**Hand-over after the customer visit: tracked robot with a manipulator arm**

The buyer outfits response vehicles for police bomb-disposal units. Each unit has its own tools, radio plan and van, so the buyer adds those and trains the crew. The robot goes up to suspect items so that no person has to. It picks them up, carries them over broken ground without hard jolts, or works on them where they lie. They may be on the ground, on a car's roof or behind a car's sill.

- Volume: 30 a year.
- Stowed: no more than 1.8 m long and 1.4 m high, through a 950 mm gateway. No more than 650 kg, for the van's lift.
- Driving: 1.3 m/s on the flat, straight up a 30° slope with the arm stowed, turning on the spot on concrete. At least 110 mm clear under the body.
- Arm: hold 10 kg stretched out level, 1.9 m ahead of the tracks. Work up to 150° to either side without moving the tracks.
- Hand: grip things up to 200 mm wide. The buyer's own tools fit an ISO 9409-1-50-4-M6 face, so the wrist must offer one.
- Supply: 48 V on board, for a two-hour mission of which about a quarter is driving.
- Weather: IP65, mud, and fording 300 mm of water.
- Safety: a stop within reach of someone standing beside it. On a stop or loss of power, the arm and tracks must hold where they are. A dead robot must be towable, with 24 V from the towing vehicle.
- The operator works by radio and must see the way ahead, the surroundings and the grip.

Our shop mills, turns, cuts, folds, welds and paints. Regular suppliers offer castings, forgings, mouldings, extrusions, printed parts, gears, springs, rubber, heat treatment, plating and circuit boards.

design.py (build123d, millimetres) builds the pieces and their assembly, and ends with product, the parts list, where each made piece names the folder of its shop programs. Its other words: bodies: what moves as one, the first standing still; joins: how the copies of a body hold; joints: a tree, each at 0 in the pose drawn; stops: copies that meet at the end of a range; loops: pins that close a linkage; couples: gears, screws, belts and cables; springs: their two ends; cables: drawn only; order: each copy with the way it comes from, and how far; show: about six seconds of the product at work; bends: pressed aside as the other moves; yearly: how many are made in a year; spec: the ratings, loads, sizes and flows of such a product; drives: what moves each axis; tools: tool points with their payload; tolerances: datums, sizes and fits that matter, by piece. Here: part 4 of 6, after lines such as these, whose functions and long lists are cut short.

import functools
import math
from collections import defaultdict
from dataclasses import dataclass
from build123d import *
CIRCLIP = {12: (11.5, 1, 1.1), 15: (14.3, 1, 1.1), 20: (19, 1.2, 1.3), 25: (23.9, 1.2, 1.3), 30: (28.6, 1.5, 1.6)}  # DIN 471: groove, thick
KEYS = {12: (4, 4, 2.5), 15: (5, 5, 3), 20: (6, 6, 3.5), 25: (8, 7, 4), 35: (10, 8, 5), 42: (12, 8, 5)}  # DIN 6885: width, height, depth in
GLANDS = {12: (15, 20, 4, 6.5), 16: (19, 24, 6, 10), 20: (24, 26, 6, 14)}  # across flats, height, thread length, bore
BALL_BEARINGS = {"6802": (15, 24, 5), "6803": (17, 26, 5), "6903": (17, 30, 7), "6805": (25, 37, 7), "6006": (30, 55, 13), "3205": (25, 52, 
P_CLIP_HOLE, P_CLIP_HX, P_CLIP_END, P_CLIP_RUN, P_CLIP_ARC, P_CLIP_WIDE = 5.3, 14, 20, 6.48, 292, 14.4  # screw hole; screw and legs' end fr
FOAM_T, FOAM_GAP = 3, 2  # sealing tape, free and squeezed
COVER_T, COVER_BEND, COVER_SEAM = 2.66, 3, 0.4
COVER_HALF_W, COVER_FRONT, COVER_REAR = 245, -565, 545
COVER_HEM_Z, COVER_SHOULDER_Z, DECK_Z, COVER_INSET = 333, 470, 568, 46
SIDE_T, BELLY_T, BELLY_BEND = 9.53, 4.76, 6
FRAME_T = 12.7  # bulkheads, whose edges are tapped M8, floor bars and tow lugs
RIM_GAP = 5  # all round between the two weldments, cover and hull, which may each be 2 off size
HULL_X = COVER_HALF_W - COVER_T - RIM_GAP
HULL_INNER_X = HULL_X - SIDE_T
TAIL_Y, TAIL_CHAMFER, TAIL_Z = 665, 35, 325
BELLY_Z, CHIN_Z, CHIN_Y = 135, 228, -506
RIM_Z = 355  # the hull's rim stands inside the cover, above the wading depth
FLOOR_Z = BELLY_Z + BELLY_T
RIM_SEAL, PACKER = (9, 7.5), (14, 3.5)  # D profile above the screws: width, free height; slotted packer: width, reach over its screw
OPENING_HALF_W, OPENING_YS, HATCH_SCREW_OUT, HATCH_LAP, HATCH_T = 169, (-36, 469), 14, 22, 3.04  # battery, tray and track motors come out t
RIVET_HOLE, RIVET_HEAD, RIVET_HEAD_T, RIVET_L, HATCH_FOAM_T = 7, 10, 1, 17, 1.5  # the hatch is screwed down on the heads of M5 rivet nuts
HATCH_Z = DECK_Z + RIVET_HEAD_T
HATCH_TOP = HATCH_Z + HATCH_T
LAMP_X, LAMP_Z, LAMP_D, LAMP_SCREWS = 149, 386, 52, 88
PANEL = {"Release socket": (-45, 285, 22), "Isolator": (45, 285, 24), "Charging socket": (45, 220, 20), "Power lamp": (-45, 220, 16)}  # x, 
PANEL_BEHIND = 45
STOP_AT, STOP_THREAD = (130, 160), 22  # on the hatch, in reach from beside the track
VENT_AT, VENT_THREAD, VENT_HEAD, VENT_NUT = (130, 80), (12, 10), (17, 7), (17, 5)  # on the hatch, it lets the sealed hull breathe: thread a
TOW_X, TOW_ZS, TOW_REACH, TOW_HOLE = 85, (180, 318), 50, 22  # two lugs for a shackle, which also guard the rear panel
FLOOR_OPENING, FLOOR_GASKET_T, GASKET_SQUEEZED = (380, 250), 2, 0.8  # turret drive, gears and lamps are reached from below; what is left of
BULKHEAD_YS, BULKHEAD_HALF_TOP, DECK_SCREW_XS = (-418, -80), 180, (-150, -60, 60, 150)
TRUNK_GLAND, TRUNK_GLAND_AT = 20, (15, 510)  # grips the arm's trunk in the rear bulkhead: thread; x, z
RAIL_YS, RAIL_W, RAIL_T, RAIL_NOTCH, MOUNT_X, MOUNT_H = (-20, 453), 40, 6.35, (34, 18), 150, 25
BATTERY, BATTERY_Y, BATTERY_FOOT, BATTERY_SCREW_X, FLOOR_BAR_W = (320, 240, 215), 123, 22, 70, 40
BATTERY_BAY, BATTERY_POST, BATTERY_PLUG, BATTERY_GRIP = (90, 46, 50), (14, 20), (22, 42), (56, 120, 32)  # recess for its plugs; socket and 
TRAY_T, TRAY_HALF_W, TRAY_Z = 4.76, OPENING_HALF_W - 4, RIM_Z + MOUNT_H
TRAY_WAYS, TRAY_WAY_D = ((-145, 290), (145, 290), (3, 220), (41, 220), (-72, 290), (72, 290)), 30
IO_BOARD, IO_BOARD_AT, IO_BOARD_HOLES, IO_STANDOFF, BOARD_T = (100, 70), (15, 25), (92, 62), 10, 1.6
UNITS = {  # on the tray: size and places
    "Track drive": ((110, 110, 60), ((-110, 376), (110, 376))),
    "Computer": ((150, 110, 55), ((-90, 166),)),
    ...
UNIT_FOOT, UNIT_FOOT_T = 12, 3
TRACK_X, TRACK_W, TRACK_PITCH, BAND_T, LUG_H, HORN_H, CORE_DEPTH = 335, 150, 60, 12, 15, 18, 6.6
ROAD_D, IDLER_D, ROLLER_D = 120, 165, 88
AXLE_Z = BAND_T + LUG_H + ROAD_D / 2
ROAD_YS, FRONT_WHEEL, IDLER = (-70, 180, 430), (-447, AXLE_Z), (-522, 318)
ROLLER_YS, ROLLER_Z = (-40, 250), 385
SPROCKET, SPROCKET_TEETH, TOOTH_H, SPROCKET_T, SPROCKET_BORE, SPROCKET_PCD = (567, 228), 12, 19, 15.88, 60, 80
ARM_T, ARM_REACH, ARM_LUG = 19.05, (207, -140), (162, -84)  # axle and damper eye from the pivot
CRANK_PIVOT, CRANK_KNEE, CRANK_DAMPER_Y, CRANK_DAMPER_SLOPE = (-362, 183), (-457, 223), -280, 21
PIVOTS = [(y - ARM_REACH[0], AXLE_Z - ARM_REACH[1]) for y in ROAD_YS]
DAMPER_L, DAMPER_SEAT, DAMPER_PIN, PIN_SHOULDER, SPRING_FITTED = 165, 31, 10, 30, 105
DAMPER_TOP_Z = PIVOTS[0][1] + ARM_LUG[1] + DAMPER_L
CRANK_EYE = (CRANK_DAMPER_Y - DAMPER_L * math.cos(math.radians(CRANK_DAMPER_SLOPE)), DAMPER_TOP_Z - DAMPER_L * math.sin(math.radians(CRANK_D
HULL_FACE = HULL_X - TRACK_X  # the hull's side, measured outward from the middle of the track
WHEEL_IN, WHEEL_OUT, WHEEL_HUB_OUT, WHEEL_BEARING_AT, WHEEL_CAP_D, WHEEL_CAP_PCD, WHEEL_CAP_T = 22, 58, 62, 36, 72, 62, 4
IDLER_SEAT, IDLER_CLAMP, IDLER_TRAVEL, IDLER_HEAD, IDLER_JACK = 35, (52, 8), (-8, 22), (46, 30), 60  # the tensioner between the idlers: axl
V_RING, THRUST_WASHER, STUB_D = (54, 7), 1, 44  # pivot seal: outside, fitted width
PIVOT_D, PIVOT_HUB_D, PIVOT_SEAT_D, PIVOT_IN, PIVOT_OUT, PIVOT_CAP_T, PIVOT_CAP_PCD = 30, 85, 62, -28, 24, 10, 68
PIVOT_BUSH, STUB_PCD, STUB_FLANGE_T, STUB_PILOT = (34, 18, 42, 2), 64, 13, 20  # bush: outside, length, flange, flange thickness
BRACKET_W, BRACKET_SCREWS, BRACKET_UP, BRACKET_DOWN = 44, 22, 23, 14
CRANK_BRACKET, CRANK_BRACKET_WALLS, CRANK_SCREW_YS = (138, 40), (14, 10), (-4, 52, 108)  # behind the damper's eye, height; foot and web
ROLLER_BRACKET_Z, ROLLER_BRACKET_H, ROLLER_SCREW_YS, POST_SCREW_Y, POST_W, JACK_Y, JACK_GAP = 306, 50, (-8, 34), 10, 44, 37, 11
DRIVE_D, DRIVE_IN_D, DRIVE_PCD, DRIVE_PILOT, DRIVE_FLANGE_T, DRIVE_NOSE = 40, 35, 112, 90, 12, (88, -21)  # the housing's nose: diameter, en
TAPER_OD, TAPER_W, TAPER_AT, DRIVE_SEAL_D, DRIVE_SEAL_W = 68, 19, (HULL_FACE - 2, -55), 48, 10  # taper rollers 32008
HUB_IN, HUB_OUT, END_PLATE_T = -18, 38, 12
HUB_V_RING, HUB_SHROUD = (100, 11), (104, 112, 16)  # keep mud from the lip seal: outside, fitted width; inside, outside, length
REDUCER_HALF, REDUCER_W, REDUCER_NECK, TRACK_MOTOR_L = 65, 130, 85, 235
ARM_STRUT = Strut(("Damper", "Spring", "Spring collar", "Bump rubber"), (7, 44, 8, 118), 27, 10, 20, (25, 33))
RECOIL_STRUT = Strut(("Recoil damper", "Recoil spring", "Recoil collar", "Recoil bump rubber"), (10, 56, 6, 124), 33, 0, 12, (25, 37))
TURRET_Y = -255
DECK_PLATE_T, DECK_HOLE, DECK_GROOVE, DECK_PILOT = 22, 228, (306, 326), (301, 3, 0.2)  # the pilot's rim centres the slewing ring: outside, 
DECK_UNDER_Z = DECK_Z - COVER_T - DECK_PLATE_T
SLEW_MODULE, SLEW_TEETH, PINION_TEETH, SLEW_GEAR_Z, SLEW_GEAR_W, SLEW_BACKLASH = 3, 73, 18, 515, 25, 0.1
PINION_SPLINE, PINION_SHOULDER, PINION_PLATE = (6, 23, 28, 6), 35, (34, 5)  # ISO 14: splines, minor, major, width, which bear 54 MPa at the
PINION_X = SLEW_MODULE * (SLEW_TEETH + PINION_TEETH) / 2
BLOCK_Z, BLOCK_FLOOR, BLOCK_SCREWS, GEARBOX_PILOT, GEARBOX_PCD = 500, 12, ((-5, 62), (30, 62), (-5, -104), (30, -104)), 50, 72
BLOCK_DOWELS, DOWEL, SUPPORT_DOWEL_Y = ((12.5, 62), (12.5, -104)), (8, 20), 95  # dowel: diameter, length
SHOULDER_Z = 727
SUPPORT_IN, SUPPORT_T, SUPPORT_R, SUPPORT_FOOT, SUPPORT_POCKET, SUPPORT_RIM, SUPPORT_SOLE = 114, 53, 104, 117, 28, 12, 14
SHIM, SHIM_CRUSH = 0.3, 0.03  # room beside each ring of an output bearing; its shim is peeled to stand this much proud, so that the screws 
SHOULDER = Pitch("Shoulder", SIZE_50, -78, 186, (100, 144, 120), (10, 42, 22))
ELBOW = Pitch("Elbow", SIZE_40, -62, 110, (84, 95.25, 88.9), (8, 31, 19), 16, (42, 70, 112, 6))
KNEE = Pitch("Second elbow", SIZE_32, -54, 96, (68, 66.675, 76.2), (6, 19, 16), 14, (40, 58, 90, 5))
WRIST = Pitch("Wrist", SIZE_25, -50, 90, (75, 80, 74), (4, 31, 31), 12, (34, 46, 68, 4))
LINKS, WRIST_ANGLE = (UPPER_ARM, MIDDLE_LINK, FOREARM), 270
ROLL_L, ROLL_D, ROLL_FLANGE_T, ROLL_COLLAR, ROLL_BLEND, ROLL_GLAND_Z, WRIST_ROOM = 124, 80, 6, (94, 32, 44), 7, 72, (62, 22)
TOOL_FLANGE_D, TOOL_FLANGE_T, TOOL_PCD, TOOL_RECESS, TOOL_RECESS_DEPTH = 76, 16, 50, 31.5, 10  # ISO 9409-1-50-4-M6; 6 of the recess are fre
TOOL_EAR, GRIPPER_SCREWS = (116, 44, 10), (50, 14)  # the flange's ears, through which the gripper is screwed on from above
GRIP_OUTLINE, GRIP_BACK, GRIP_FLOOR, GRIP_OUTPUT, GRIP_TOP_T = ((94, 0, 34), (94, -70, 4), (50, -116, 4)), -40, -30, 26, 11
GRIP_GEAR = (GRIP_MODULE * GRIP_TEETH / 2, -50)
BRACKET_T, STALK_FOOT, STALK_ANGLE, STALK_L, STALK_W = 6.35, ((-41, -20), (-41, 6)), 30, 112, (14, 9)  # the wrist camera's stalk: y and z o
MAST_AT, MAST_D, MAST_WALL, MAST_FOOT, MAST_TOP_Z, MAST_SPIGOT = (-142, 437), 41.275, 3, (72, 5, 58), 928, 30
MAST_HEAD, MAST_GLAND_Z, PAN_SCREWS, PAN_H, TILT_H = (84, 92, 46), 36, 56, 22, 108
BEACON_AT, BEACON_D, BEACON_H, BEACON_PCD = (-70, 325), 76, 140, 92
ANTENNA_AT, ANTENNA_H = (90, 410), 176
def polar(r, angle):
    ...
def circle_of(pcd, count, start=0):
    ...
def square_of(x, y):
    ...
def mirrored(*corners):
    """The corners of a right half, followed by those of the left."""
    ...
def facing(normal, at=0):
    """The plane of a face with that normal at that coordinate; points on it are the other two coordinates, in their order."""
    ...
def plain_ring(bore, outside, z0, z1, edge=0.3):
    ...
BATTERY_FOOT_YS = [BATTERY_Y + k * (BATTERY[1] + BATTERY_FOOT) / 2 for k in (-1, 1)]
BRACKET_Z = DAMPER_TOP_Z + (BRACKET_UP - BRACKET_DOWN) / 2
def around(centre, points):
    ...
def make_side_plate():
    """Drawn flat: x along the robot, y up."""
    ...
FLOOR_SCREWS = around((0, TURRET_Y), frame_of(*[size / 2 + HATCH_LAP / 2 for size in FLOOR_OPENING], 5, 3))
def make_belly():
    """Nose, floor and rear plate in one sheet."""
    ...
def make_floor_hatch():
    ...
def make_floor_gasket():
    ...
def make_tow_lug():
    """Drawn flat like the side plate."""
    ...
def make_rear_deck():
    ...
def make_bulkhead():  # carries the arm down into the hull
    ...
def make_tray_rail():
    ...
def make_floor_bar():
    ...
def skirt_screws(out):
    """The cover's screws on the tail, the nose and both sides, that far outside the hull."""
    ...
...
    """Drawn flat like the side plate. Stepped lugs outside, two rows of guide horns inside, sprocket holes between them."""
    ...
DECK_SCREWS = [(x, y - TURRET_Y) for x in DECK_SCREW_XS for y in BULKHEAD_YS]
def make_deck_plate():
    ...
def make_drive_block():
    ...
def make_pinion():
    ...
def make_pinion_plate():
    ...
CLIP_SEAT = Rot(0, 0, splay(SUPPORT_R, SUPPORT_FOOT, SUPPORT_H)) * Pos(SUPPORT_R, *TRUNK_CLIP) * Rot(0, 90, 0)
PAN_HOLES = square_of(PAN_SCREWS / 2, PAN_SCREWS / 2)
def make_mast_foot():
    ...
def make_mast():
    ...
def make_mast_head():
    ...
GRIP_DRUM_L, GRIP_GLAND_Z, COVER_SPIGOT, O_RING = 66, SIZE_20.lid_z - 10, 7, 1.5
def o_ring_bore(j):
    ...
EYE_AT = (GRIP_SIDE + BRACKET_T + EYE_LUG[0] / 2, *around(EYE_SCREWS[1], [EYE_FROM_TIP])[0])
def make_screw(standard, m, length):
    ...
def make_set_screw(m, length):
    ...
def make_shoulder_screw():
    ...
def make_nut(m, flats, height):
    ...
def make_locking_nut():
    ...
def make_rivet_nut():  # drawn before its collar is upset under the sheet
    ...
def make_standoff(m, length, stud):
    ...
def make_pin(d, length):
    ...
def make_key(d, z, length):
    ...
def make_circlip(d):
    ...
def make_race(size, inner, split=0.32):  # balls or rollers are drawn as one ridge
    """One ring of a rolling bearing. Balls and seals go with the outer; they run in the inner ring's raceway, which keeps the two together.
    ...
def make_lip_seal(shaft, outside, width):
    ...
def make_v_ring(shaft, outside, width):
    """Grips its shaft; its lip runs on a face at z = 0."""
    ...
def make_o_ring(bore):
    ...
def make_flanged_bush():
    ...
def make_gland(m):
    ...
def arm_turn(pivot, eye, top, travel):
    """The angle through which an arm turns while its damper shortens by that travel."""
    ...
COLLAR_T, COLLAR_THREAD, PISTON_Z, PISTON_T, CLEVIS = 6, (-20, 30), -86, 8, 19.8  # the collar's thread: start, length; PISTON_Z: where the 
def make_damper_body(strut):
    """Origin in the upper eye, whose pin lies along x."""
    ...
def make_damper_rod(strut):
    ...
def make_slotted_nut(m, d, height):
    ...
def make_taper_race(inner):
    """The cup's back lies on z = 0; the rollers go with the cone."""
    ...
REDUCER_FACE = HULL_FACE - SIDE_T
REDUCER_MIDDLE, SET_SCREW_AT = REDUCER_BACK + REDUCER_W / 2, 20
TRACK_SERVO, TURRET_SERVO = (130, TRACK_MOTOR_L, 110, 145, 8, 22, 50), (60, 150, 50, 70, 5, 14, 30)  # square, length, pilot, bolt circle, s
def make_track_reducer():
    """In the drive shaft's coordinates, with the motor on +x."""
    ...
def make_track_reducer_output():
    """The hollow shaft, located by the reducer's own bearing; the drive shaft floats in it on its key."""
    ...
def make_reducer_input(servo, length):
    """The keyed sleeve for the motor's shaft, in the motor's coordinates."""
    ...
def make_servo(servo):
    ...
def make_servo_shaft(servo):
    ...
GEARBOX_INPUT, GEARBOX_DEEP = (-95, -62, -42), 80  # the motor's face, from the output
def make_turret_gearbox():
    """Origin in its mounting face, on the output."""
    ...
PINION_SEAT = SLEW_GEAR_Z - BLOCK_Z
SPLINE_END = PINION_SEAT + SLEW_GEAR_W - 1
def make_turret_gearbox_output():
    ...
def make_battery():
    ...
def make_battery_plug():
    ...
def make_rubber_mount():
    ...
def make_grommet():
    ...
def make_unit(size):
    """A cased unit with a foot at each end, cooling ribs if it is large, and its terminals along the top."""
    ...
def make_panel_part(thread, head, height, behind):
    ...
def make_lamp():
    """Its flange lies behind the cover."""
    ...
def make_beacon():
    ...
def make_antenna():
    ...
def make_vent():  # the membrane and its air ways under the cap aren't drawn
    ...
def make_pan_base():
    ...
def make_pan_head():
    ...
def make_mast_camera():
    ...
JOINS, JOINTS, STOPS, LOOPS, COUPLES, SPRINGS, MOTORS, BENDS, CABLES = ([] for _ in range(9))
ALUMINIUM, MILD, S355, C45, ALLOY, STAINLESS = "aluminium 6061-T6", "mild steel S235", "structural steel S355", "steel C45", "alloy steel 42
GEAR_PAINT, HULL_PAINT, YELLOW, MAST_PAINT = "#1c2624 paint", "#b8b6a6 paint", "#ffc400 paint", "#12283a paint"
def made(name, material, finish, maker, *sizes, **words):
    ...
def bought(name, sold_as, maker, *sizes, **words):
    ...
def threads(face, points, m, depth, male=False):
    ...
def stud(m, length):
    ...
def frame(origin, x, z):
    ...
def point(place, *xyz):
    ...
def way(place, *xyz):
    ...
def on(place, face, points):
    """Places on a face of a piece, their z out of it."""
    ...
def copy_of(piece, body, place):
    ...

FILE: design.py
class Bench:
    """Steps of assembly: of the robot, or of a group that is built aside."""

    def __init__(self, name=""):
        self.name, self.steps = name, []

    def unit(self, parts, place, side=(0, 0, 1), travel=300, **words):
        """Pieces that come as one, each (piece, body) or (piece, body, place), from that side of their place."""
        names = [copy_of(piece, body, own[0] if own else place) for piece, body, *own in parts]
        self.steps.append({"put": names, **(words or {"from": way(place, *side), "travel": travel})})
        return names

    def put(self, piece, body, place, side=(0, 0, 1), travel=300, **words):
        return self.unit([(piece, body)], place, side, travel, **words)[0]

    def many(self, piece, body, places, travel=60, **words):
        return self.unit([(piece, body, place) for place in places], places[0], travel=travel, **words)

    def screws(self, m, length, body, places, standard="ISO4762", travel=0, **words):
        kind = {"ISO4762": "Cap screw", "ISO7380": "Button screw", "ISO4017": "Jack screw"}[standard]
        finish = "blackened steel" if standard == "ISO4762" or body in ARM_BODIES else "stainless steel"
        piece = bought(f"{kind} M{m}x{length}", f"{standard} M{m}x{length}", make_screw, standard, m, length, finish=finish)
        return self.many(piece, body, places, travel or length + 2, **words)

    def mount(self, group, place, side=(0, 0, 1), travel=300, **words):
        self.steps += [{"group": group.name, "steps": group.steps}, {"put": [f"@{group.name}"], **(words or {"from": way(place, *side), "travel": travel})}]


def join(how, first, *others):
    JOINS.extend([first, other, how] for other in others)


def hinge(name, on_body, moves, place, axis=(0, 0, 1), **words):
    JOINTS.append({"name": name, "type": "hinge", "on": on_body, "moves": moves, "at": point(place, 0, 0, 0), "axis": way(place, *axis), **words})


def bearing(bench, label, sold_as, size, place, inner_body, outer_body, side=(0, 0, 1), split=0.32, grams=None):
    words = [{"material": "bearing steel", "finish": "ground steel", "grams": round(grams * share)} if grams else {} for share in (0.4, 0.6)]
    inner = bought(f"{label} inner ring", sold_as, make_race, size, True, split, **words[0])
    outer = bought(f"{label} outer ring", sold_as, make_race, size, False, split, **words[1])
    return bench.unit([(inner, inner_body), (outer, outer_body)], place, side)


def ball_bearing(bench, number, place, inner_body, outer_body, side=(0, 0, 1)):
    size = BALL_BEARINGS[number]
    if number in ("6006", "3205"):
        kind = "ball bearing 6006-2Z" if number == "6006" else "double row ball bearing 3205-2RS"
        return bearing(bench, f"Bearing {number}", f"{kind}, {size[0]} x {size[1]} x {size[2]}", size, place, inner_body, outer_body, side, grams=120 if number == "6006" else 170)
    return bearing(bench, f"Bearing {number}", f"BEARING {number}", size, place, inner_body, outer_body, side)


def circlip(bench, d, body, place, shaft):
    clip = bench.put(bought(f"Circlip {d}", f"retaining clip for shafts, circlip DIN 471 {d} x {CIRCLIP[d][1]}", make_circlip, d, material="spring steel", finish="blackened steel", flexible=True), body, place, travel=20)
    join("snap", clip, shaft)


def key(bench, seat, body, place, shaft, end=-1):
    d, z, length = seat
    size = f"{KEYS[d][0]} x {KEYS[d][1]} x {length}"
    piece = bought(f"Key {size.replace(' ', '')}", f"parallel key DIN 6885 A {size}", make_key, d, 0, length, material=C45, finish="bright steel")
    # A key is tight in its P9 seat; both are drawn to the nominal width
    join("press", bench.put(piece, body, place * Pos(0, 0, z), path=[way(place, KEYS[d][2] + 0.3, 0, 0), way(place, 0, 0, end * 80)]), shaft)


def dowel(d, length):
    return bought(f"Dowel {d}x{length}", f"hardened dowel pin ISO 8734 {d} m6 x {length}", make_pin, d, length, material="bearing steel", finish="ground steel")


def dowels(bench, size, body, places, seat, sunk):
    """Pressed that far into a piece's face."""
    join("press", seat, *bench.many(dowel(*size), body, [place * Pos(0, 0, -sunk) for place in places], size[1] + 2))


def jack_nut():
    return bought("Jack nut", "ISO4035 M10", make_nut, 10, 16, 5)


def foam(name, width, t, maker, *sizes):
    return bought(name, f"self-adhesive EPDM foam sealing tape {width} x {t}", maker, *sizes, material="foam", finish="black rubber")


def lip_seal(bench, size, body, place, housing, side=(0, 0, 1)):
    piece = bought(f"Lip seal {size[0]}", "rotary shaft seal {} x {} x {}, nbr".format(*size), make_lip_seal, *size, material="rubber NBR", finish="black rubber")
    join("press", bench.put(piece, body, place, side), housing)


def gland(bench, m, body, place):
    words = {"material": "brass", "finish": "nickel", "threads": stud(m, GLANDS[m][2])}
    bench.put(bought(f"Gland M{m}", f"brass cable gland M{m} x 1.5, IP68", make_gland, m, **words), body, place, travel=12)


def o_ring(j):
    bore = round(o_ring_bore(j), 1)
    return bought(f"O-ring {j.size}", f"ORING {bore}x{O_RING}", make_o_ring, bore)


def standoffs(bench, m, length, stud_l, body, places):
    words = {"material": "brass", "finish": "nickel", "threads": stud(m, stud_l) + threads(facing("+z", length), [(0, 0)], m, min(length - 1, 9))}
    return bench.many(bought(f"Standoff M{m}x{length} stud {stud_l}", f"hexagon standoff M{m} x {length}, male {stud_l}", make_standoff, m, length, stud_l, **words), body, places, stud_l + 2)


ARM_BODIES = ("upper arm", "middle link", "forearm", "wrist", "gripper")
# All screws go in with a thread locker, which also seals the through threads; those of the joint drives are class 12.9
# Flanges on the hull, the slewing ring, the joints' caps, the links' cheeks, lamps and what stands on the hatch are bedded in sealant, which isn't drawn
ROBOT, HERE, BELOW = Bench(), Location(), (0, 0, -1)
SIDES = {"right": -1, "left": 1}


def flat_at(x, y=0, z=0):
    """For pieces drawn flat, with x along the robot and y up."""
    return frame((x, y, z), (0, 1, 0), (1, 0, 0))


def outward(side, y, z, turn=0):
    """In the middle of a track, with z outward."""
    return frame((side * TRACK_X, y, z), (0, *polar(1, turn)), (side, 0, 0))

# ---------------------------------------------------------------- hull: MIG welded, then painted
def build_hull():
    belly = ROBOT.put(made("Belly", MILD, HULL_PAINT, make_belly), "hull", HERE)
    made("Floor bar", MILD, HULL_PAINT, make_floor_bar)
    for y in BATTERY_FOOT_YS:
        join("weld", belly, ROBOT.put("Floor bar", "hull", Pos(0, y, FLOOR_Z)))
    made("Side plate", MILD, GEAR_PAINT, make_side_plate)
    plates = [ROBOT.put("Side plate", "hull", flat_at(x), (0, 0, side)) for x, side in ((-HULL_X, -1), (HULL_INNER_X, 1))]
    join("weld", belly, *plates)
    made("Bulkhead", MILD, HULL_PAINT, make_bulkhead)
    for y in BULKHEAD_YS:
        join("weld", ROBOT.put("Bulkhead", "hull", frame((0, y + FRAME_T / 2, 0), (1, 0, 0), (0, -1, 0)), (0, 1, 0)), belly, *plates)
    made("Tray rail", MILD, HULL_PAINT, make_tray_rail)
    for y in RAIL_YS:
        join("weld", ROBOT.put("Tray rail", "hull", Pos(0, y, RIM_Z - RAIL_T)), *plates)
    join("weld", ROBOT.put(made("Rear deck", MILD, HULL_PAINT, make_rear_deck), "hull", HERE), belly, *plates)
    made("Tow lug", MILD, HULL_PAINT, make_tow_lug)
    for side in SIDES.values():
        join("weld", belly, ROBOT.put("Tow lug", "hull", flat_at(side * TOW_X - FRAME_T / 2), (1, 0, 0)))
    panel = {"Release socket": ("brake release socket with cap, 4 pole, 24 V 6 A, M22, IP68", 28, 24, "black plastic"), "Isolator": ("battery isolator switch 48 V 150 A, M24, IP67", 36, 30, "black plastic"),
             "Charging socket": ("charging socket with cap, 2 pole, 60 V 30 A, M20, IP68", 28, 24, "nickel"), "Power lamp": ("pilot lamp 16 mm, 24 V, green, IP67", 18, 16, "#20b040 plastic")}
    for name, (x, z, thread) in PANEL.items():
        sold_as, head, height, finish = panel[name]
        bought(name, sold_as, make_panel_part, thread, head, height, PANEL_BEHIND, material="PA6", finish=finish, threads=stud(thread, 12))
        ROBOT.many(name, "hull", on(HERE, facing("+y", TAIL_Y), [(x, z)]))
    gland(ROBOT, TRUNK_GLAND, "hull", *on(HERE, facing("+y", BULKHEAD_YS[1] + FRAME_T / 2), [TRUNK_GLAND_AT]))


# ---------------------------------------------------------------- running gear
def sleeve_thread(size):
    return threads(facing("+y", size[5] / 2 + 7), [(0, SET_SCREW_AT)], 6, 7)


def servo(bench, label, sold_as, size, grams, place, rotor_body):
    case = bought(f"{label} motor", sold_as, make_servo, size, material="aluminium", finish="black paint", grams=grams)
    shaft = bought(f"{label} motor shaft", sold_as, make_servo_shaft, size, material="alloy steel", finish="bright steel")
    parts = bench.unit([(case, "hull"), (shaft, rotor_body)], place, BELOW, 100)
    bench.screws(size[4], {8: 25, 5: 16}[size[4]], "hull", on(place, facing("-z", -1.5 * size[4]), circle_of(size[3], 4, 45)))
    bench.many(bought("Set screw M6x6", "ISO4026 M6x6", make_set_screw, 6, 6), rotor_body, on(place, facing("+y", size[5] / 2 + 6), [(0, SET_SCREW_AT)]))
    hinge(rotor_body, "hull", rotor_body, place)
    return parts


def build_track_drive(label, side):
    turning, rotor = f"{label} sprocket", f"{label} motor"
    centre, wrap = SPROCKET, track_wraps()[0]
    still, spun = outward(side, *centre, 180), outward(side, *centre, (wrap[2] + wrap[3]) / 2)
    motor = frame(point(still, REDUCER_NECK, 0, REDUCER_MIDDLE), (-1, 0, 0), (0, 1, 0))
    sold_as, drive = "right-angle hypoid reducer 25 to 1, hollow shaft 35, 450 N m", Bench(f"{label} gearmotor")
    tapped = threads(facing("+z", REDUCER_FACE), circle_of(DRIVE_PCD, 6), 10, 22) + threads(facing("+x", REDUCER_NECK), around((0, REDUCER_MIDDLE), circle_of(TRACK_SERVO[3], 4, 45)), 8, 18)
    case, quill, sleeve = drive.unit([(bought("Track reducer", sold_as, make_track_reducer, material="cast iron", finish="#46607a paint", grams=10500, threads=tapped), "hull"),
                                      (bought("Track reducer output", sold_as, make_track_reducer_output, material="alloy steel", finish="bright steel"), turning, spun),
                                      (bought("Track reducer input", sold_as, make_reducer_input, TRACK_SERVO, REDUCER_NECK - 28.5, material="alloy steel", finish="bright steel", threads=sleeve_thread(TRACK_SERVO)), rotor, motor)], still)
    by = servo(drive, "Track", "servo motor 130, 48 V 3 kW, 9.6 N m at 75 A, 3000 rpm, with 24 V brake and encoder", TRACK_SERVO, 11500, motor, rotor)
    ROBOT.mount(drive, still, path=[[-side * 25, 0, 0], [0, -235, 0], [0, 0, 450]])

    unit = Bench(f"{label} drive shaft")
    shaft = unit.put(made("Drive shaft", ALLOY, "nickel", make_drive_shaft, threads=threads(facing("+z", DRIVE_THREAD[1] - 3), [(0, 0)], 40, 13, True)), turning, spun)
    races = [(bought(f"Taper bearing {half}", "tapered roller bearing 32008 X", make_taper_race, half == "cone", material="bearing steel", finish="ground steel", grams=grams), body)
             for half, body, grams in (("cone", turning, 181), ("cup", "hull", 89))]
    outer = unit.unit(races, still * Pos(0, 0, TAPER_AT[1]), BELOW)
    housing = unit.put(made("Drive housing", C45, GEAR_PAINT, make_drive_housing), "hull", still, BELOW)
    inner = unit.unit(races, still * Pos(0, 0, TAPER_AT[0] + TAPER_W) * Rot(180, 0, 0))
    join("press", shaft, outer[0], inner[0])
    join("press", housing, outer[1], inner[1])
    words = {"material": C45, "finish": "blackened steel", "threads": threads(facing("-z"), [(0, 0)], DRIVE_D, 11)}
    unit.put(bought("Lock nut", "self-locking shaft nut KMK 8, M40 x 1.5", make_slotted_nut, DRIVE_D, 53, 11, **words), turning, spun * Pos(0, 0, TAPER_AT[0] - 11), BELOW)
    lip_seal(unit, (DRIVE_SEAL_D, TAPER_OD, DRIVE_SEAL_W), "hull", still * Pos(0, 0, DRIVE_NOSE[1] - 4) * Rot(180, 0, 0), housing, BELOW)
    v_ring = bought("Sprocket seal", "V-ring shaft seal VA 90, nbr", make_v_ring, DRIVE_NOSE[0], *HUB_V_RING, material="rubber NBR", finish="black rubber")
    unit.put(v_ring, "hull", still * Pos(0, 0, HUB_IN), travel=80)  # the room between it and the lip seal is packed with grease
    for seat in DRIVE_KEYS:
        key(unit, seat, turning, spun, shaft, math.copysign(1, seat[1]))
    ROBOT.mount(unit, still)
    ROBOT.screws(10, 40, "hull", on(still, facing("+z", HULL_FACE + DRIVE_FLANGE_T), circle_of(DRIVE_PCD, 6)))
    ROBOT.put(made("Sprocket hub", C45, "blackened steel", make_sprocket_hub), turning, spun)
    ROBOT.put(made("End plate", C45, "blackened steel", make_end_plate), turning, spun)
    ROBOT.screws(14, 40, turning, [spun * Pos(0, 0, HUB_OUT + END_PLATE_T)])
    sprocket = ROBOT.put(made("Sprocket", "wear steel 450 HB", GEAR_PAINT, make_sprocket), turning, spun)
    ROBOT.screws(8, 25, turning, on(spun, facing("+z", SPROCKET_T / 2), circle_of(SPROCKET_PCD, 6)))
    hinge(f"{label} track", "hull", turning, flat_at(side * TRACK_X, *centre))
    COUPLES.append({"follows": rotor, "drive": f"{label} track", "ratio": 25 * side, "between": [sleeve, quill], "unit": True})
    MOTORS.append({"joint": f"{label} track", "by": by, "rated": 220, "peak": 330, "speed": 720, "brake": True})
    return sprocket


def build_tensioner(bench, body, side):
    """The idlers' axle in the crank's slot, with its nut and its jack screw."""
    place, (nut_d, nut_t), (start, end) = outward(side, *IDLER), IDLER_CLAMP, IDLER_THREAD
    axle = bench.put(made("Idler axle", C45, "blackened steel", make_idler_axle, threads=threads(facing("+z", end), [(0, 0)], IDLER_SEAT, end - start, True)), body, place)
    words = {"material": C45, "finish": "blackened steel", "threads": threads(facing("-z"), [(0, 0)], IDLER_SEAT, nut_t)}
    bench.put(bought("Idler nut", "shaft nut KM 7, M35 x 1.5", make_slotted_nut, IDLER_SEAT, nut_d, nut_t, **words), body, place * Pos(0, 0, -ARM_T / 2 - nut_t), BELOW)
    aft = frame(place.position, (0, 0, 1), (0, 1, 0))
    bench.put(jack_nut(), body, aft * Pos(0, 0, IDLER_HEAD[0]), travel=10)
    bench.screws(10, IDLER_JACK, body, [aft * Pos(0, 0, IDLER_SEAT / 2 + IDLER_JACK)], "ISO4017")
    return axle


def build_wheels(bench, name, wheel, d, carrier, body, side, at):
    """An axle through its carrier, and a wheel on each end."""
    if at is IDLER:
        axle = build_tensioner(bench, body, side)
    else:
        axle = bench.put(made("Axle", C45, "blackened steel", make_axle), body, outward(side, *at))
        join("press", axle, carrier)
    wheels = []
    for end, facing_to in (("outer", side), ("inner", -side)):
        turning, place = f"{name} {end}", frame((side * TRACK_X, *at), (0, 1, 0), (facing_to, 0, 0))
        group = Bench(turning)
        wheels.append((turning, group.put(made(wheel, ALUMINIUM, GEAR_PAINT, make_wheel, d), turning, place)))
        rings = ball_bearing(group, "3205", place * Pos(0, 0, WHEEL_BEARING_AT), body, turning)
        join("press", wheels[-1][1], rings[1])  # the inner ring slides on, up to the shoulder
        bench.mount(group, place, travel=80)
        circlip(bench, 25, body, place * Pos(0, 0, WHEEL_BEARING_AT + BALL_BEARINGS["3205"][2]), axle)
        bench.put(made("Wheel cap", C45, GEAR_PAINT, make_wheel_cap), turning, place, travel=40)
        bench.screws(4, 12, turning, on(place, facing("+z", WHEEL_HUB_OUT + WHEEL_CAP_T), circle_of(WHEEL_CAP_PCD, 4, 45)), "ISO7380")
        hinge(turning, body, turning, flat_at(side * TRACK_X, *at))
    return wheels


def build_station(name, side, piece, pivot, axles, eye, top_y, kind):
    """A sprung arm with its wheels and its damper."""
    place, top = outward(side, *pivot), Vector(side * TRACK_X, top_y, DAMPER_TOP_Z)
    stub = ROBOT.put(made("Pivot stub", C45, GEAR_PAINT, make_pivot_stub), "hull", place)
    ROBOT.screws(10, 25, "hull", on(place, facing("+z", HULL_FACE + STUB_FLANGE_T), circle_of(STUB_PCD, 4, 45)))
    ROBOT.put(bought("Pivot seal", "V-ring shaft seal VA 45, nbr", make_v_ring, STUB_D, *V_RING, material="rubber NBR", finish="black rubber"), "hull", place * Pos(0, 0, PIVOT_IN), travel=80)  # the pivot is packed with grease
    group, wheels = Bench(name), []
    arm = group.put(piece, name, flat_at(side * TRACK_X, *pivot))
    hub = group.put(made("Pivot hub", C45, GEAR_PAINT, make_pivot_hub), name, place)
    bush = bought("Pivot bush", "flanged bronze bush 30 x 34 x 20, flange 42 x 2", make_flanged_bush, material="sintered bronze", finish="bronze")
    join("press", hub, arm, group.put(bush, name, place * Pos(0, 0, PIVOT_OUT)), group.put(bush, name, place * Pos(0, 0, PIVOT_IN) * Rot(180, 0, 0)))
    for wheel, d, at in axles:
        wheels += build_wheels(group, f"{name} {wheel.lower()}", wheel, d, arm, name, side, at)
    ROBOT.mount(group, place)
    washer = bought("Thrust washer", f"hardened thrust washer {PIVOT_D} x {PIVOT_BUSH[2]} x {THRUST_WASHER}", plain_ring, PIVOT_D + 0.1, PIVOT_BUSH[2], -THRUST_WASHER, 0, 0, material="bearing steel", finish="ground steel")
    ROBOT.put(washer, "hull", place * Pos(0, 0, PIVOT_CLIP), travel=20)
    circlip(ROBOT, PIVOT_D, "hull", place * Pos(0, 0, PIVOT_CLIP), stub)
    ROBOT.put(made("Pivot cap", C45, GEAR_PAINT, make_pivot_cap), name, place)
    ROBOT.screws(5, 12, name, on(place, facing("+z", PIVOT_OUT + PIVOT_CAP_T - 5), circle_of(PIVOT_CAP_PCD, 4, 45)))

    strut, tube, rod = frame(top, (side, 0, 0), top - Vector(side * TRACK_X, *eye)), f"{name} damper", f"{name} damper rod"
    (damper, coil, collar, rubber), group = kind.names, Bench(tube)
    sold_as = f"hydraulic damper for a coil-over spring, {DAMPER_L + kind.droop} between eyes, stroke {kind.droop + kind.bump}, with stops of 8 kN at both ends"
    *halves, buffer = group.unit([
        (bought(damper, sold_as, make_damper_body, kind, material="steel", finish="blackened steel", grams=round(0.4 * kind.d**2, -1), threads=threads(facing("+z", COLLAR_THREAD[0]), [(0, 0)], kind.d, COLLAR_THREAD[1], True)), tube),
        (bought(f"{damper} rod", sold_as, make_damper_rod, kind, material="steel", finish="chrome", grams=5 * kind.spring[1], threads=threads(facing("-x", -CLEVIS), [(0, -DAMPER_L)], 8, 2 * CLEVIS - PIN_SHOULDER)), rod),
        (bought(rubber, sold_as, plain_ring, 10, kind.rubber[0], 0, kind.rubber[1], 1, material="TPU", finish="black rubber"), rod, strut * Pos(0, 0, -DAMPER_SEAT - SPRING_FITTED))], strut)
    BENDS.append([buffer, halves[0]])
    spring = group.put(made(coil, "spring steel", "black paint", make_spring, kind), "hull", strut * Pos(0, 0, -DAMPER_SEAT - SPRING_FITTED), travel=160)
    words = {"material": C45, "finish": "blackened steel", "threads": threads(facing("-z"), [(0, 0)], kind.d, COLLAR_T)}
    group.put(bought(collar, f"slotted preload collar M{kind.d} x 1.5", make_slotted_nut, kind.d, kind.spring[1] + 2, COLLAR_T, **words), tube, strut * Pos(0, 0, -DAMPER_SEAT), travel=50)
    pin = bought("Damper pin", "shoulder screw ISO 7379 10 x 30, M8", make_shoulder_screw, material="alloy steel", finish="zinc steel", threads=threads(facing("+z", -PIN_SHOULDER), [(0, 0)], 8, 11, True))
    if kind is RECOIL_STRUT:
        holder, bracket, holes = made("Crank bracket", MILD, GEAR_PAINT, make_crank_bracket), frame(top, (side, 0, 0), (0, 0, side)), [(y, 0) for y in CRANK_SCREW_YS]
    else:
        holder, bracket, holes = made("Spring bracket", MILD, GEAR_PAINT, make_spring_bracket), frame(top, (side, 0, 0), (0, 0, 1)), mirrored((BRACKET_SCREWS / 2, BRACKET_Z - DAMPER_TOP_Z))
    group.put(holder, "hull", bracket, way(bracket.inverse() * strut, 0, 0, 1), 60)
    group.many(pin, "hull", on(strut, facing("+x", CLEVIS), [(0, 0)]))
    ROBOT.mount(group, strut)
    ROBOT.screws(10, 25, "hull", on(bracket, facing("-x", HULL_FACE - SIDE_T), holes))
    ROBOT.many(pin, rod, on(strut, facing("+x", CLEVIS), [(0, -DAMPER_L)]))
    ends = [arm_turn(pivot, eye, (top_y, DAMPER_TOP_Z), travel) for travel in (-kind.droop, kind.bump)]
    hinge(name, "hull", name, flat_at(side * TRACK_X, *pivot), range=sorted(ends))
    hinge(tube, "hull", tube, flat_at(*top))
    JOINTS.append({"name": rod, "type": "slide", "on": tube, "moves": rod, "at": list(top), "axis": way(strut, 0, 0, 1), "range": [-kind.droop, kind.bump]})
    LOOPS.append({"between": [rod, name], "at": [side * TRACK_X, *eye], "axis": [1, 0, 0]})
    STOPS.extend({"joint": name, "at": end, "between": halves} for end in ends)
    SPRINGS.append({"copy": spring, "from": [rod, point(strut, 0, 0, -DAMPER_SEAT - SPRING_FITTED)], "to": [tube, point(strut, 0, 0, -DAMPER_SEAT)]})
    return wheels


def build_top_roller(name, side, y):
    bracket, post_at = frame((side * TRACK_X, y, ROLLER_BRACKET_Z), (side, 0, 0), (0, 0, side)), flat_at(side * TRACK_X, y, ROLLER_Z)
    ROBOT.put(made("Roller bracket", MILD, GEAR_PAINT, make_roller_bracket), "hull", bracket, (1, 0, 0))
    ROBOT.screws(10, 25, "hull", on(bracket, facing("-x", HULL_FACE - SIDE_T), [(dy, 0) for dy in ROLLER_SCREW_YS]), path=[[-side * 40, 0, 0], [0, 80, 0], [0, 0, 300]])
    group = Bench(name)
    post = group.put(made("Roller post", S355, GEAR_PAINT, make_roller_post), "hull", post_at)
    wheels = build_wheels(group, name, "Top roller", ROLLER_D, post, "hull", side, (y, ROLLER_Z))
    group.put(jack_nut(), "hull", Pos(side * TRACK_X, y + JACK_Y, ROLLER_Z + sum(JACK_LUG)), travel=10)
    group.screws(10, 40, "hull", [Pos(side * TRACK_X, y + JACK_Y, ROLLER_BRACKET_Z + ROLLER_BRACKET_H / 2 + 40)], "ISO4017")
    ROBOT.mount(group, HERE)
    ROBOT.screws(8, 35, "hull", on(bracket, facing("+x", ARM_T / 2), [(k * POST_SCREW_Y, 0) for k in (-1, 1)]))
    return wheels


def build_running_gear(label, side):
    made("Swing arm", S355, GEAR_PAINT, make_swing_arm)
    made("Bell crank", S355, GEAR_PAINT, make_bell_crank)
    wheels = build_station(f"{label} crank", side, "Bell crank", CRANK_PIVOT, [("Road wheel", ROAD_D, FRONT_WHEEL), ("Idler", IDLER_D, IDLER)], CRANK_EYE, CRANK_DAMPER_Y, RECOIL_STRUT)
    for k, (y, z) in enumerate(PIVOTS):
        wheels += build_station(f"{label} arm {k + 1}", side, "Swing arm", (y, z), [("Road wheel", ROAD_D, (ROAD_YS[k], AXLE_Z))], (y + ARM_LUG[0], z + ARM_LUG[1]), y + ARM_LUG[0], ARM_STRUT)
    for k, y in enumerate(ROLLER_YS):
        wheels += build_top_roller(f"{label} roller {k + 1}", side, y)
    sprocket = build_track_drive(label, side)
    sold_as = f"endless rubber track belt {TRACK_W} x {TRACK_PITCH} x {len(track_links()) // 2}, on steel cores"
    track = ROBOT.put(bought("Track", sold_as, make_track, material="rubber NR", finish="#26282a rubber", grams=19000), "hull", flat_at(side * TRACK_X), in_place="wound")
    COUPLES.extend({"follows": joint, "drive": f"{label} track", "between": [wheel, sprocket], "belt": track} for joint, wheel in wheels)


# ---------------------------------------------------------------- inside the hull
TURRET = Pos(0, TURRET_Y, 0)
TRAY_TOP = TRAY_Z + TRAY_T
BATTERY_Z = FLOOR_Z + FRAME_T
BATTERY_BAY_Z = BATTERY_Z + BATTERY[2] - BATTERY_BAY[2]
GEARBOX = TURRET * Pos(PINION_X, 0, BLOCK_Z)
TURRET_MOTOR = GEARBOX * frame(GEARBOX_INPUT, (0, 1, 0), (1, 0, 0))


def build_electrics():
    sold_as = "lithium iron phosphate battery 48 V 70 Ah, 150 A, 250 A peak, with fuse, protection and thermistor"
    battery = ROBOT.put(bought("Battery", sold_as, make_battery, material="steel", finish="#2a4f8a paint", grams=36000), "hull", Pos(0, BATTERY_Y, BATTERY_Z), path=[[0, 0, 170], [0, 25, 0], [0, 0, 300]])
    bought("Battery plug", "keyed touch-safe battery plug, one pole, 200 A, for 35 mm2", make_battery_plug, material="PA6", finish="#e06a10 plastic", grams=35)
    join("press", battery, *ROBOT.many("Battery plug", "hull", on(HERE, facing("+z", BATTERY_BAY_Z), TRAY_WAYS[2:4])))
    ROBOT.screws(8, 16, "hull", on(HERE, facing("+z", BATTERY_Z + 4), [(k * BATTERY_SCREW_X, y) for k in (-1, 1) for y in BATTERY_FOOT_YS]))
    feet = [(k * MOUNT_X, y) for k in (-1, 1) for y in RAIL_YS]
    words = {"material": "rubber NR", "finish": "black rubber", "threads": stud(6, 6) + threads(facing("+z", MOUNT_H), [(0, 0)], 6, 8)}
    ROBOT.many(bought("Rubber mount", "rubber buffer 25 x 25, M6 stud and M6 thread", make_rubber_mount, **words), "hull", on(HERE, facing("+z", RIM_Z), feet))
    tray = Bench("tray")
    tray.put(made("Tray", "aluminium 5052-H32", "aluminium", make_tray), "hull", Pos(0, 0, TRAY_Z))
    tray.many(bought("Grommet", "rubber grommet for a 30 hole in 5 sheet, bore 24", make_grommet, material="rubber EPDM", finish="black rubber"), "hull", on(HERE, facing("+z", TRAY_Z), TRAY_WAYS), 10)
    sold = {"Track drive": ("servo drive 48 V 80 A, 115 A peak, CAN, with safe torque off and brake output", 1500), "Computer": ("fanless computer 24 V 45 W, CAN and Ethernet", 1800),
            "Radio": ("video and data radio with Ethernet switch, 12 V 20 W", 500), "Turret drive": ("servo drive 48 V 12 A, 30 A peak, CAN, with safe torque off and brake output", 350),
            "Converter": ("DC converter 48 V to 24 V 10 A and 12 V 8 A", 700), "Contactor": ("contactor 48 V 150 A with pre-charge resistor and mirror contact, coil 24 V 0.2 A", 450),
            "Fuse block": ("fuse block 58 V with fuses of 150, 2 x 80, 40 and 3 x 15 A, and minus busbar", 380), "Tilt sensor": ("two-axis tilt sensor 24 V, CAN", 50),
            "Safety relay": ("two-channel emergency stop relay 24 V, three safety contacts of 6 A, with feedback input", 200),
            "Arm terminals": ("terminal block for 48 V 40 A, 24 V, brake supply, CAN and Ethernet", 120)}
    for name, (size, places) in UNITS.items():
        bought(name, sold[name][0], make_unit, size, material="aluminium", finish="#30343a paint", grams=sold[name][1])
        for at in places:
            tray.put(name, "hull", Pos(*at, TRAY_TOP))
            tray.screws(4, 8, "hull", on(HERE, facing("+z", TRAY_TOP + UNIT_FOOT_T), around(at, unit_screws(size))))
    holes = around(IO_BOARD_AT, square_of(IO_BOARD_HOLES[0] / 2, IO_BOARD_HOLES[1] / 2))
    standoffs(tray, 3, IO_STANDOFF, 5, "hull", on(HERE, facing("+z", TRAY_TOP), holes))
    tray.put(made("IO board", "FR4", "green", make_io_board), "hull", Pos(*IO_BOARD_AT, TRAY_TOP + IO_STANDOFF))
    tray.screws(3, 6, "hull", on(HERE, facing("+z", TRAY_TOP + IO_STANDOFF + BOARD_T), holes))
    ROBOT.mount(tray, HERE)
    ROBOT.screws(6, 12, "hull", on(HERE, facing("+z", TRAY_TOP), feet))


def build_turret_drive():
    deck, block, rotor = Bench("deck plate"), Bench("turret gearmotor"), "turret motor"
    sold_as = "planetary and worm reducer 250 to 1, splined shaft ISO 14 {} x {} x {}, 160 N m".format(*PINION_SPLINE)
    tapped = threads(facing("+z"), circle_of(GEARBOX_PCD, 4, 45), 6, 14) + threads(facing("-x", GEARBOX_INPUT[0]), around(GEARBOX_INPUT[1:], circle_of(TURRET_SERVO[3], 4, 45)), 5, 12)
    meshed = GEARBOX * Rot(0, 0, 180 / PINION_TEETH)
    case, shaft, sleeve = block.unit([(bought("Turret reducer", sold_as, make_turret_gearbox, material="aluminium", finish="#46607a paint", grams=3000, threads=tapped), "hull"),
                                      (bought("Turret reducer output", sold_as, make_turret_gearbox_output, material="alloy steel", finish="bright steel", grams=1500, threads=threads(facing("+z", SPLINE_END), [(0, 0)], 8, 18)), "pinion", meshed),
                                      (bought("Turret reducer input", sold_as, make_reducer_input, TURRET_SERVO, 120, material="alloy steel", finish="bright steel", threads=sleeve_thread(TURRET_SERVO)), rotor, TURRET_MOTOR)], GEARBOX)
    by = servo(block, "Turret", "servo motor 60, 48 V 400 W, 1.27 N m, 3000 rpm, with 24 V brake and multi-turn absolute encoder", TURRET_SERVO, 1800, TURRET_MOTOR, rotor)
    seat = block.put(made("Drive block", ALUMINIUM, "aluminium", make_drive_block), "hull", GEARBOX)
    dowels(block, DOWEL, "hull", on(GEARBOX, facing("+z", DECK_UNDER_Z - BLOCK_Z), BLOCK_DOWELS), seat, DOWEL[1] / 2)
    block.screws(6, 16, "hull", on(GEARBOX, facing("+z", BLOCK_FLOOR - 6.5), circle_of(GEARBOX_PCD, 4, 45)))
    pinion = block.put(made("Pinion", ALLOY, "bright steel", make_pinion), "pinion", meshed * Pos(0, 0, PINION_SEAT))
    top = meshed * Pos(0, 0, PINION_SEAT + SLEW_GEAR_W)
    block.put(made("Pinion plate", C45, "blackened steel", make_pinion_plate), "pinion", top, travel=20)
    block.screws(8, 20, "pinion", [top * Pos(0, 0, PINION_PLATE[1])])
    plate = deck.put(made("Deck plate", ALUMINIUM, "aluminium", make_deck_plate), "hull", TURRET)
    ring = foam("Deck seal", 8, FOAM_T, plain_ring, DECK_GROOVE[0] + 2, DECK_GROOVE[1] - 2, 0, FOAM_T, 0)
    join("glue", plate, deck.put(ring, "hull", TURRET * Pos(0, 0, DECK_Z - COVER_T - FOAM_GAP)))
    deck.mount(block, HERE, BELOW)
    deck.screws(8, 55, "hull", on(GEARBOX, facing("-z"), BLOCK_SCREWS))
    ROBOT.mount(deck, HERE)
    ROBOT.screws(8, 25, "hull", on(TURRET, facing("+z", DECK_Z - COVER_T - 9), DECK_SCREWS))
    hinge("pinion", "hull", "pinion", GEARBOX)
    COUPLES.append({"follows": "pinion", "drive": "turret", "ratio": -SLEW_TEETH / PINION_TEETH, "between": [pinion, "Ring gear-1"]})
    COUPLES.append({"follows": rotor, "drive": "pinion", "ratio": 250, "between": [sleeve, shaft], "unit": True})
    MOTORS.append({"joint": "turret", "by": by, "rated": 400, "peak": 600, "speed": 17.5, "brake": True})


# ---------------------------------------------------------------- cover, lamps and mast
MAST, MAST_TOP = Pos(*MAST_AT, HATCH_TOP), Pos(*MAST_AT, MAST_TOP_Z + MAST_HEAD[2])


def build_cover():
    seal = bought("Rim seal", "self-adhesive EPDM sponge sealing strip, D profile {} x {}".format(*RIM_SEAL), make_rim_seal, material="foam", finish="black rubber")
    join("glue", ROBOT.put(seal, "hull", HERE), "Side plate-1", "Side plate-2")
    # Packers of 3 to 7 are picked to centre the cover. The tail's are stuck on before it is lowered; the others go in afterwards
    packer = bought("Spacer", f"slotted packer for M5, {PACKER[0]} wide, {RIM_GAP} thick", make_packer, material="stainless steel 304", finish="stainless steel")
    tail, *others = [[frame(at.position, (0, 0, 1), way(at, 0, 0, 1)) for at in on(HERE, face, points)] for face, points in skirt_screws(0)]
    join("glue", "Rear deck-1", *ROBOT.many(packer, "hull", tail, 10))
    cover = Bench("cover")
    sheet = cover.put(made("Cover", "steel DC01", YELLOW, make_cover), "hull", HERE)
    words = {"material": MILD, "finish": "zinc steel", "threads": threads(facing("+z", -6.5), [(0, 0)], 5, RIVET_L - 8.5)}
    nut = bought("Rivet nut", "blind rivet nut M5, flat head, closed end, sheet 0.5-3, steel", make_rivet_nut, **words)
    join("crimp", sheet, *cover.many(nut, "hull", on(HERE, facing("+z", DECK_Z), HATCH_SCREWS), 20))
    join("glue", sheet, cover.put(foam("Hatch seal", HATCH_LAP - 2, HATCH_FOAM_T, make_hatch_seal), "hull", Pos(0, 0, DECK_Z), travel=20))
    pair = [(k * LAMP_SCREWS / 2, 0) for k in (-1, 1)]
    bought("Lamp", "LED work lamp 24 V 6 W, 52 mm, IP67", make_lamp, material="aluminium", finish="white plastic", grams=140, threads=threads(facing("+z"), pair, 4, 6))
    for x in (-LAMP_X, LAMP_X):
        place = frame((x, COVER_FRONT + COVER_T, LAMP_Z), (1, 0, 0), (0, -1, 0))
        cover.put("Lamp", "hull", place, BELOW, 60)
        cover.screws(4, 8, "hull", on(place, facing("+z", COVER_T), pair), "ISO7380")
    ROBOT.mount(cover, HERE)
    for places in others:
        ROBOT.many(packer, "hull", places, 14, side=(-1, 0, 0))
    for face, points in skirt_screws(RIM_GAP + COVER_T):
        ROBOT.screws(5, 16, "hull", on(HERE, face, points), "ISO7380")


def build_floor_hatch():
    seat = BELLY_Z - GASKET_SQUEEZED * FLOOR_GASKET_T
    ROBOT.put(made("Floor gasket", "rubber EPDM", "black rubber", make_floor_gasket), "hull", Pos(0, 0, BELLY_Z - FLOOR_GASKET_T), BELOW, 40)
    ROBOT.put(made("Floor hatch", MILD, HULL_PAINT, make_floor_hatch), "hull", Pos(0, 0, seat - BELLY_T), BELOW, 40)
    ROBOT.screws(5, 12, "hull", on(HERE, facing("-z", seat - BELLY_T), FLOOR_SCREWS), "ISO7380")

def build_hatch():
    """Stop button, beacon, antenna and mast come off with it; their leads have plugs."""
    hatch, under = Bench("hatch"), facing("-z", HATCH_Z)
    hatch.put(made("Hatch", "steel DC01", YELLOW, make_hatch), "hull", Pos(0, 0, HATCH_Z))
    hatch.put(bought("Antenna", "whip antenna 1.4 GHz, M12 x 1.5 stud", make_antenna, material="ABS", finish="black plastic", grams=70, threads=stud(12, 12)), "hull", Pos(*ANTENNA_AT, HATCH_TOP))
    hatch.many(bought("Antenna nut", "ISO4035 M12x1.5", make_nut, 12, 18, 6), "hull", on(HERE, under, [ANTENNA_AT]), 15)
    words = {"material": "PA6", "finish": "black plastic", "threads": stud(*VENT_THREAD)}
    hatch.put(bought("Vent", "screw-in membrane vent M12 x 1.5, 4 l/min at 70 mbar, IP68", make_vent, **words), "hull", Pos(*VENT_AT, HATCH_TOP))
    words = {**words, "threads": threads(facing("-z"), [(0, 0)], VENT_THREAD[0], VENT_NUT[1])}
    hatch.many(bought("Vent nut", "panel nut M12 x 1.5", make_nut, VENT_THREAD[0], *VENT_NUT, **words), "hull", on(HERE, under, [VENT_AT]), 15)
    words = {"material": "PA6", "finish": "#d01818 plastic", "threads": stud(STOP_THREAD, 12)}
    hatch.put(bought("Stop button", "emergency stop button 22 mm, 2 NC, 24 V 6 A, IP67", make_panel_part, STOP_THREAD, 40, 32, PANEL_BEHIND, **words), "hull", Pos(*STOP_AT, HATCH_TOP))
    words = {"material": "brass", "finish": "nickel", "threads": threads(facing("-z"), [(0, 0)], STOP_THREAD, 5)}
    hatch.many(bought("Stop button nut", "panel nut M22 x 1.5", make_nut, STOP_THREAD, 27, 5, **words), "hull", on(HERE, under, [STOP_AT]))
    hatch.put(bought("Beacon", "LED beacon 24 V 5 W, red, IP66", make_beacon, material="PC", finish="#e8101c plastic", grams=280), "hull", Pos(*BEACON_AT, HATCH_TOP))
    hatch.put(made("Mast foot", ALUMINIUM, MAST_PAINT, make_mast_foot), "hull", MAST)
    for t, points in ((3, BEACON_SCREWS), (MAST_FOOT[1], MAST_SCREWS)):
        hatch.screws(5, 16, "hull", on(HERE, facing("+z", HATCH_TOP + t), points), "ISO7380")
        hatch.many(bought("Locking nut M5", "ISO7040 M5", make_locking_nut, finish="stainless steel"), "hull", on(HERE, under, points), 15)
    ROBOT.mount(hatch, HERE)
    ROBOT.screws(5, 16, "hull", on(HERE, facing("+z", HATCH_TOP), HATCH_SCREWS), "ISO7380")
    tube = MAST * Pos(0, 0, MAST_FOOT[1])
    ROBOT.put(made("Mast", ALUMINIUM, MAST_PAINT, make_mast), "hull", tube)
    ROBOT.screws(5, 12, "hull", on(tube, facing("+y", MAST_D / 2), [(0, k * MAST_SPIGOT / 2) for k in (1, 3)]), "ISO7380")
    head = Pos(*MAST_AT, MAST_TOP_Z)
    ROBOT.put(made("Mast head", ALUMINIUM, "#1f5478 paint", make_mast_head), "hull", head)
    ROBOT.many(bought("Set screw M8x20", "ISO4026 M8x20", make_set_screw, 8, 20), "hull", on(head, facing("+x", MAST_D / 2 + 20), [(0, MAST_SPIGOT / 2)]))
    gland(ROBOT, 12, "hull", *on(head, facing("+y", MAST_HEAD[1] / 2), [(0, MAST_GLAND_Z)]))
    sold_as, eye = "pan and tilt servo camera with self-locking worm gears, 12 V 15 W, Ethernet, IP66", MAST_TOP * Pos(0, 0, TILT_H)
    base, yoke, camera = ROBOT.unit([(bought("Pan base", sold_as, make_pan_base, material="aluminium", finish="#1f5478 paint", grams=250, threads=threads(facing("-z"), PAN_HOLES, 5, 8)), "hull"),
                                     (bought("Pan head", sold_as, make_pan_head, material="aluminium", finish="#2b2a28 paint", grams=600), "pan head"),
                                     (bought("Mast camera", sold_as, make_mast_camera, material="aluminium", finish="#e4e4e4 paint", inside="black plastic", grams=350), "mast camera", eye)], MAST_TOP)
    ROBOT.screws(5, 45, "hull", on(head, facing("-z", 8), PAN_HOLES), travel=56)
    hinge("camera pan", "hull", "pan head", MAST_TOP, range=[-170, 170])
    hinge("camera tilt", "pan head", "mast camera", eye, (1, 0, 0), range=[-90, 90])
    MOTORS.extend({"joint": joint, "by": by, "rated": 2, "peak": 4, "speed": 60, "brake": True} for joint, by in (("camera pan", [base, yoke]), ("camera tilt", [yoke, camera])))


# ---------------------------------------------------------------- arm
def link_frames():
    """The frame of each link at its root axis, and last the wrist's."""
    frames, at = [], Vector(0, TURRET_Y, SHOULDER_Z)
    for angle, length in [*[(link.angle, link.length) for link in LINKS], (WRIST_ANGLE, 0)]:
        along = Vector(0, *polar(1, angle))
        frames.append(frame(at, along, (1, 0, 0)))
        at = at + along * length
    return frames


FRAMES = link_frames()
DRUMS = [place * Pos(0, 0, joint.output_x) for place, joint in zip(FRAMES, (SHOULDER, ELBOW, KNEE, WRIST))]
SUPPORTS = [frame((k * SUPPORT_IN, TURRET_Y, SHOULDER_Z), (0, k, 0), (k, 0, 0)) for k in (-1, 1)]
CLIP = SUPPORTS[1] * CLIP_SEAT * Pos(-P_CLIP_HX, 0, 0)
ROLL = Pos(FRAMES[3].position - Vector(0, 0, WRIST.pad[0] + ROLL_L))
GRIPPER = frame(ROLL.position - Vector(0, 0, TOOL_FLANGE_T), (1, 0, 0), (0, -1, 0))
ROOF = GRIPPER * frame((0, TOOL_EAR[2] + BRACKET_T, 0), (1, 0, 0), (0, -1, 0))  # top of the junction plate, z toward the jaws
EYE = GRIPPER * frame(EYE_AT, (1, 0, 0), (0, 1, 0))
GRIP_DRIVE = GRIPPER * Pos(-GRIP_GEAR[0], GRIP_GEAR[1], GRIP_OUTPUT) * Rot(0, 0, 90)  # its gland on top


def shim(name, bore, outside):
    return bought(name, f"laminated peel shim {bore} x {outside} x 0.5", plain_ring, bore, outside, -SHIM - SHIM_CRUSH, 0, 0, material="stainless steel 304", finish="stainless steel")
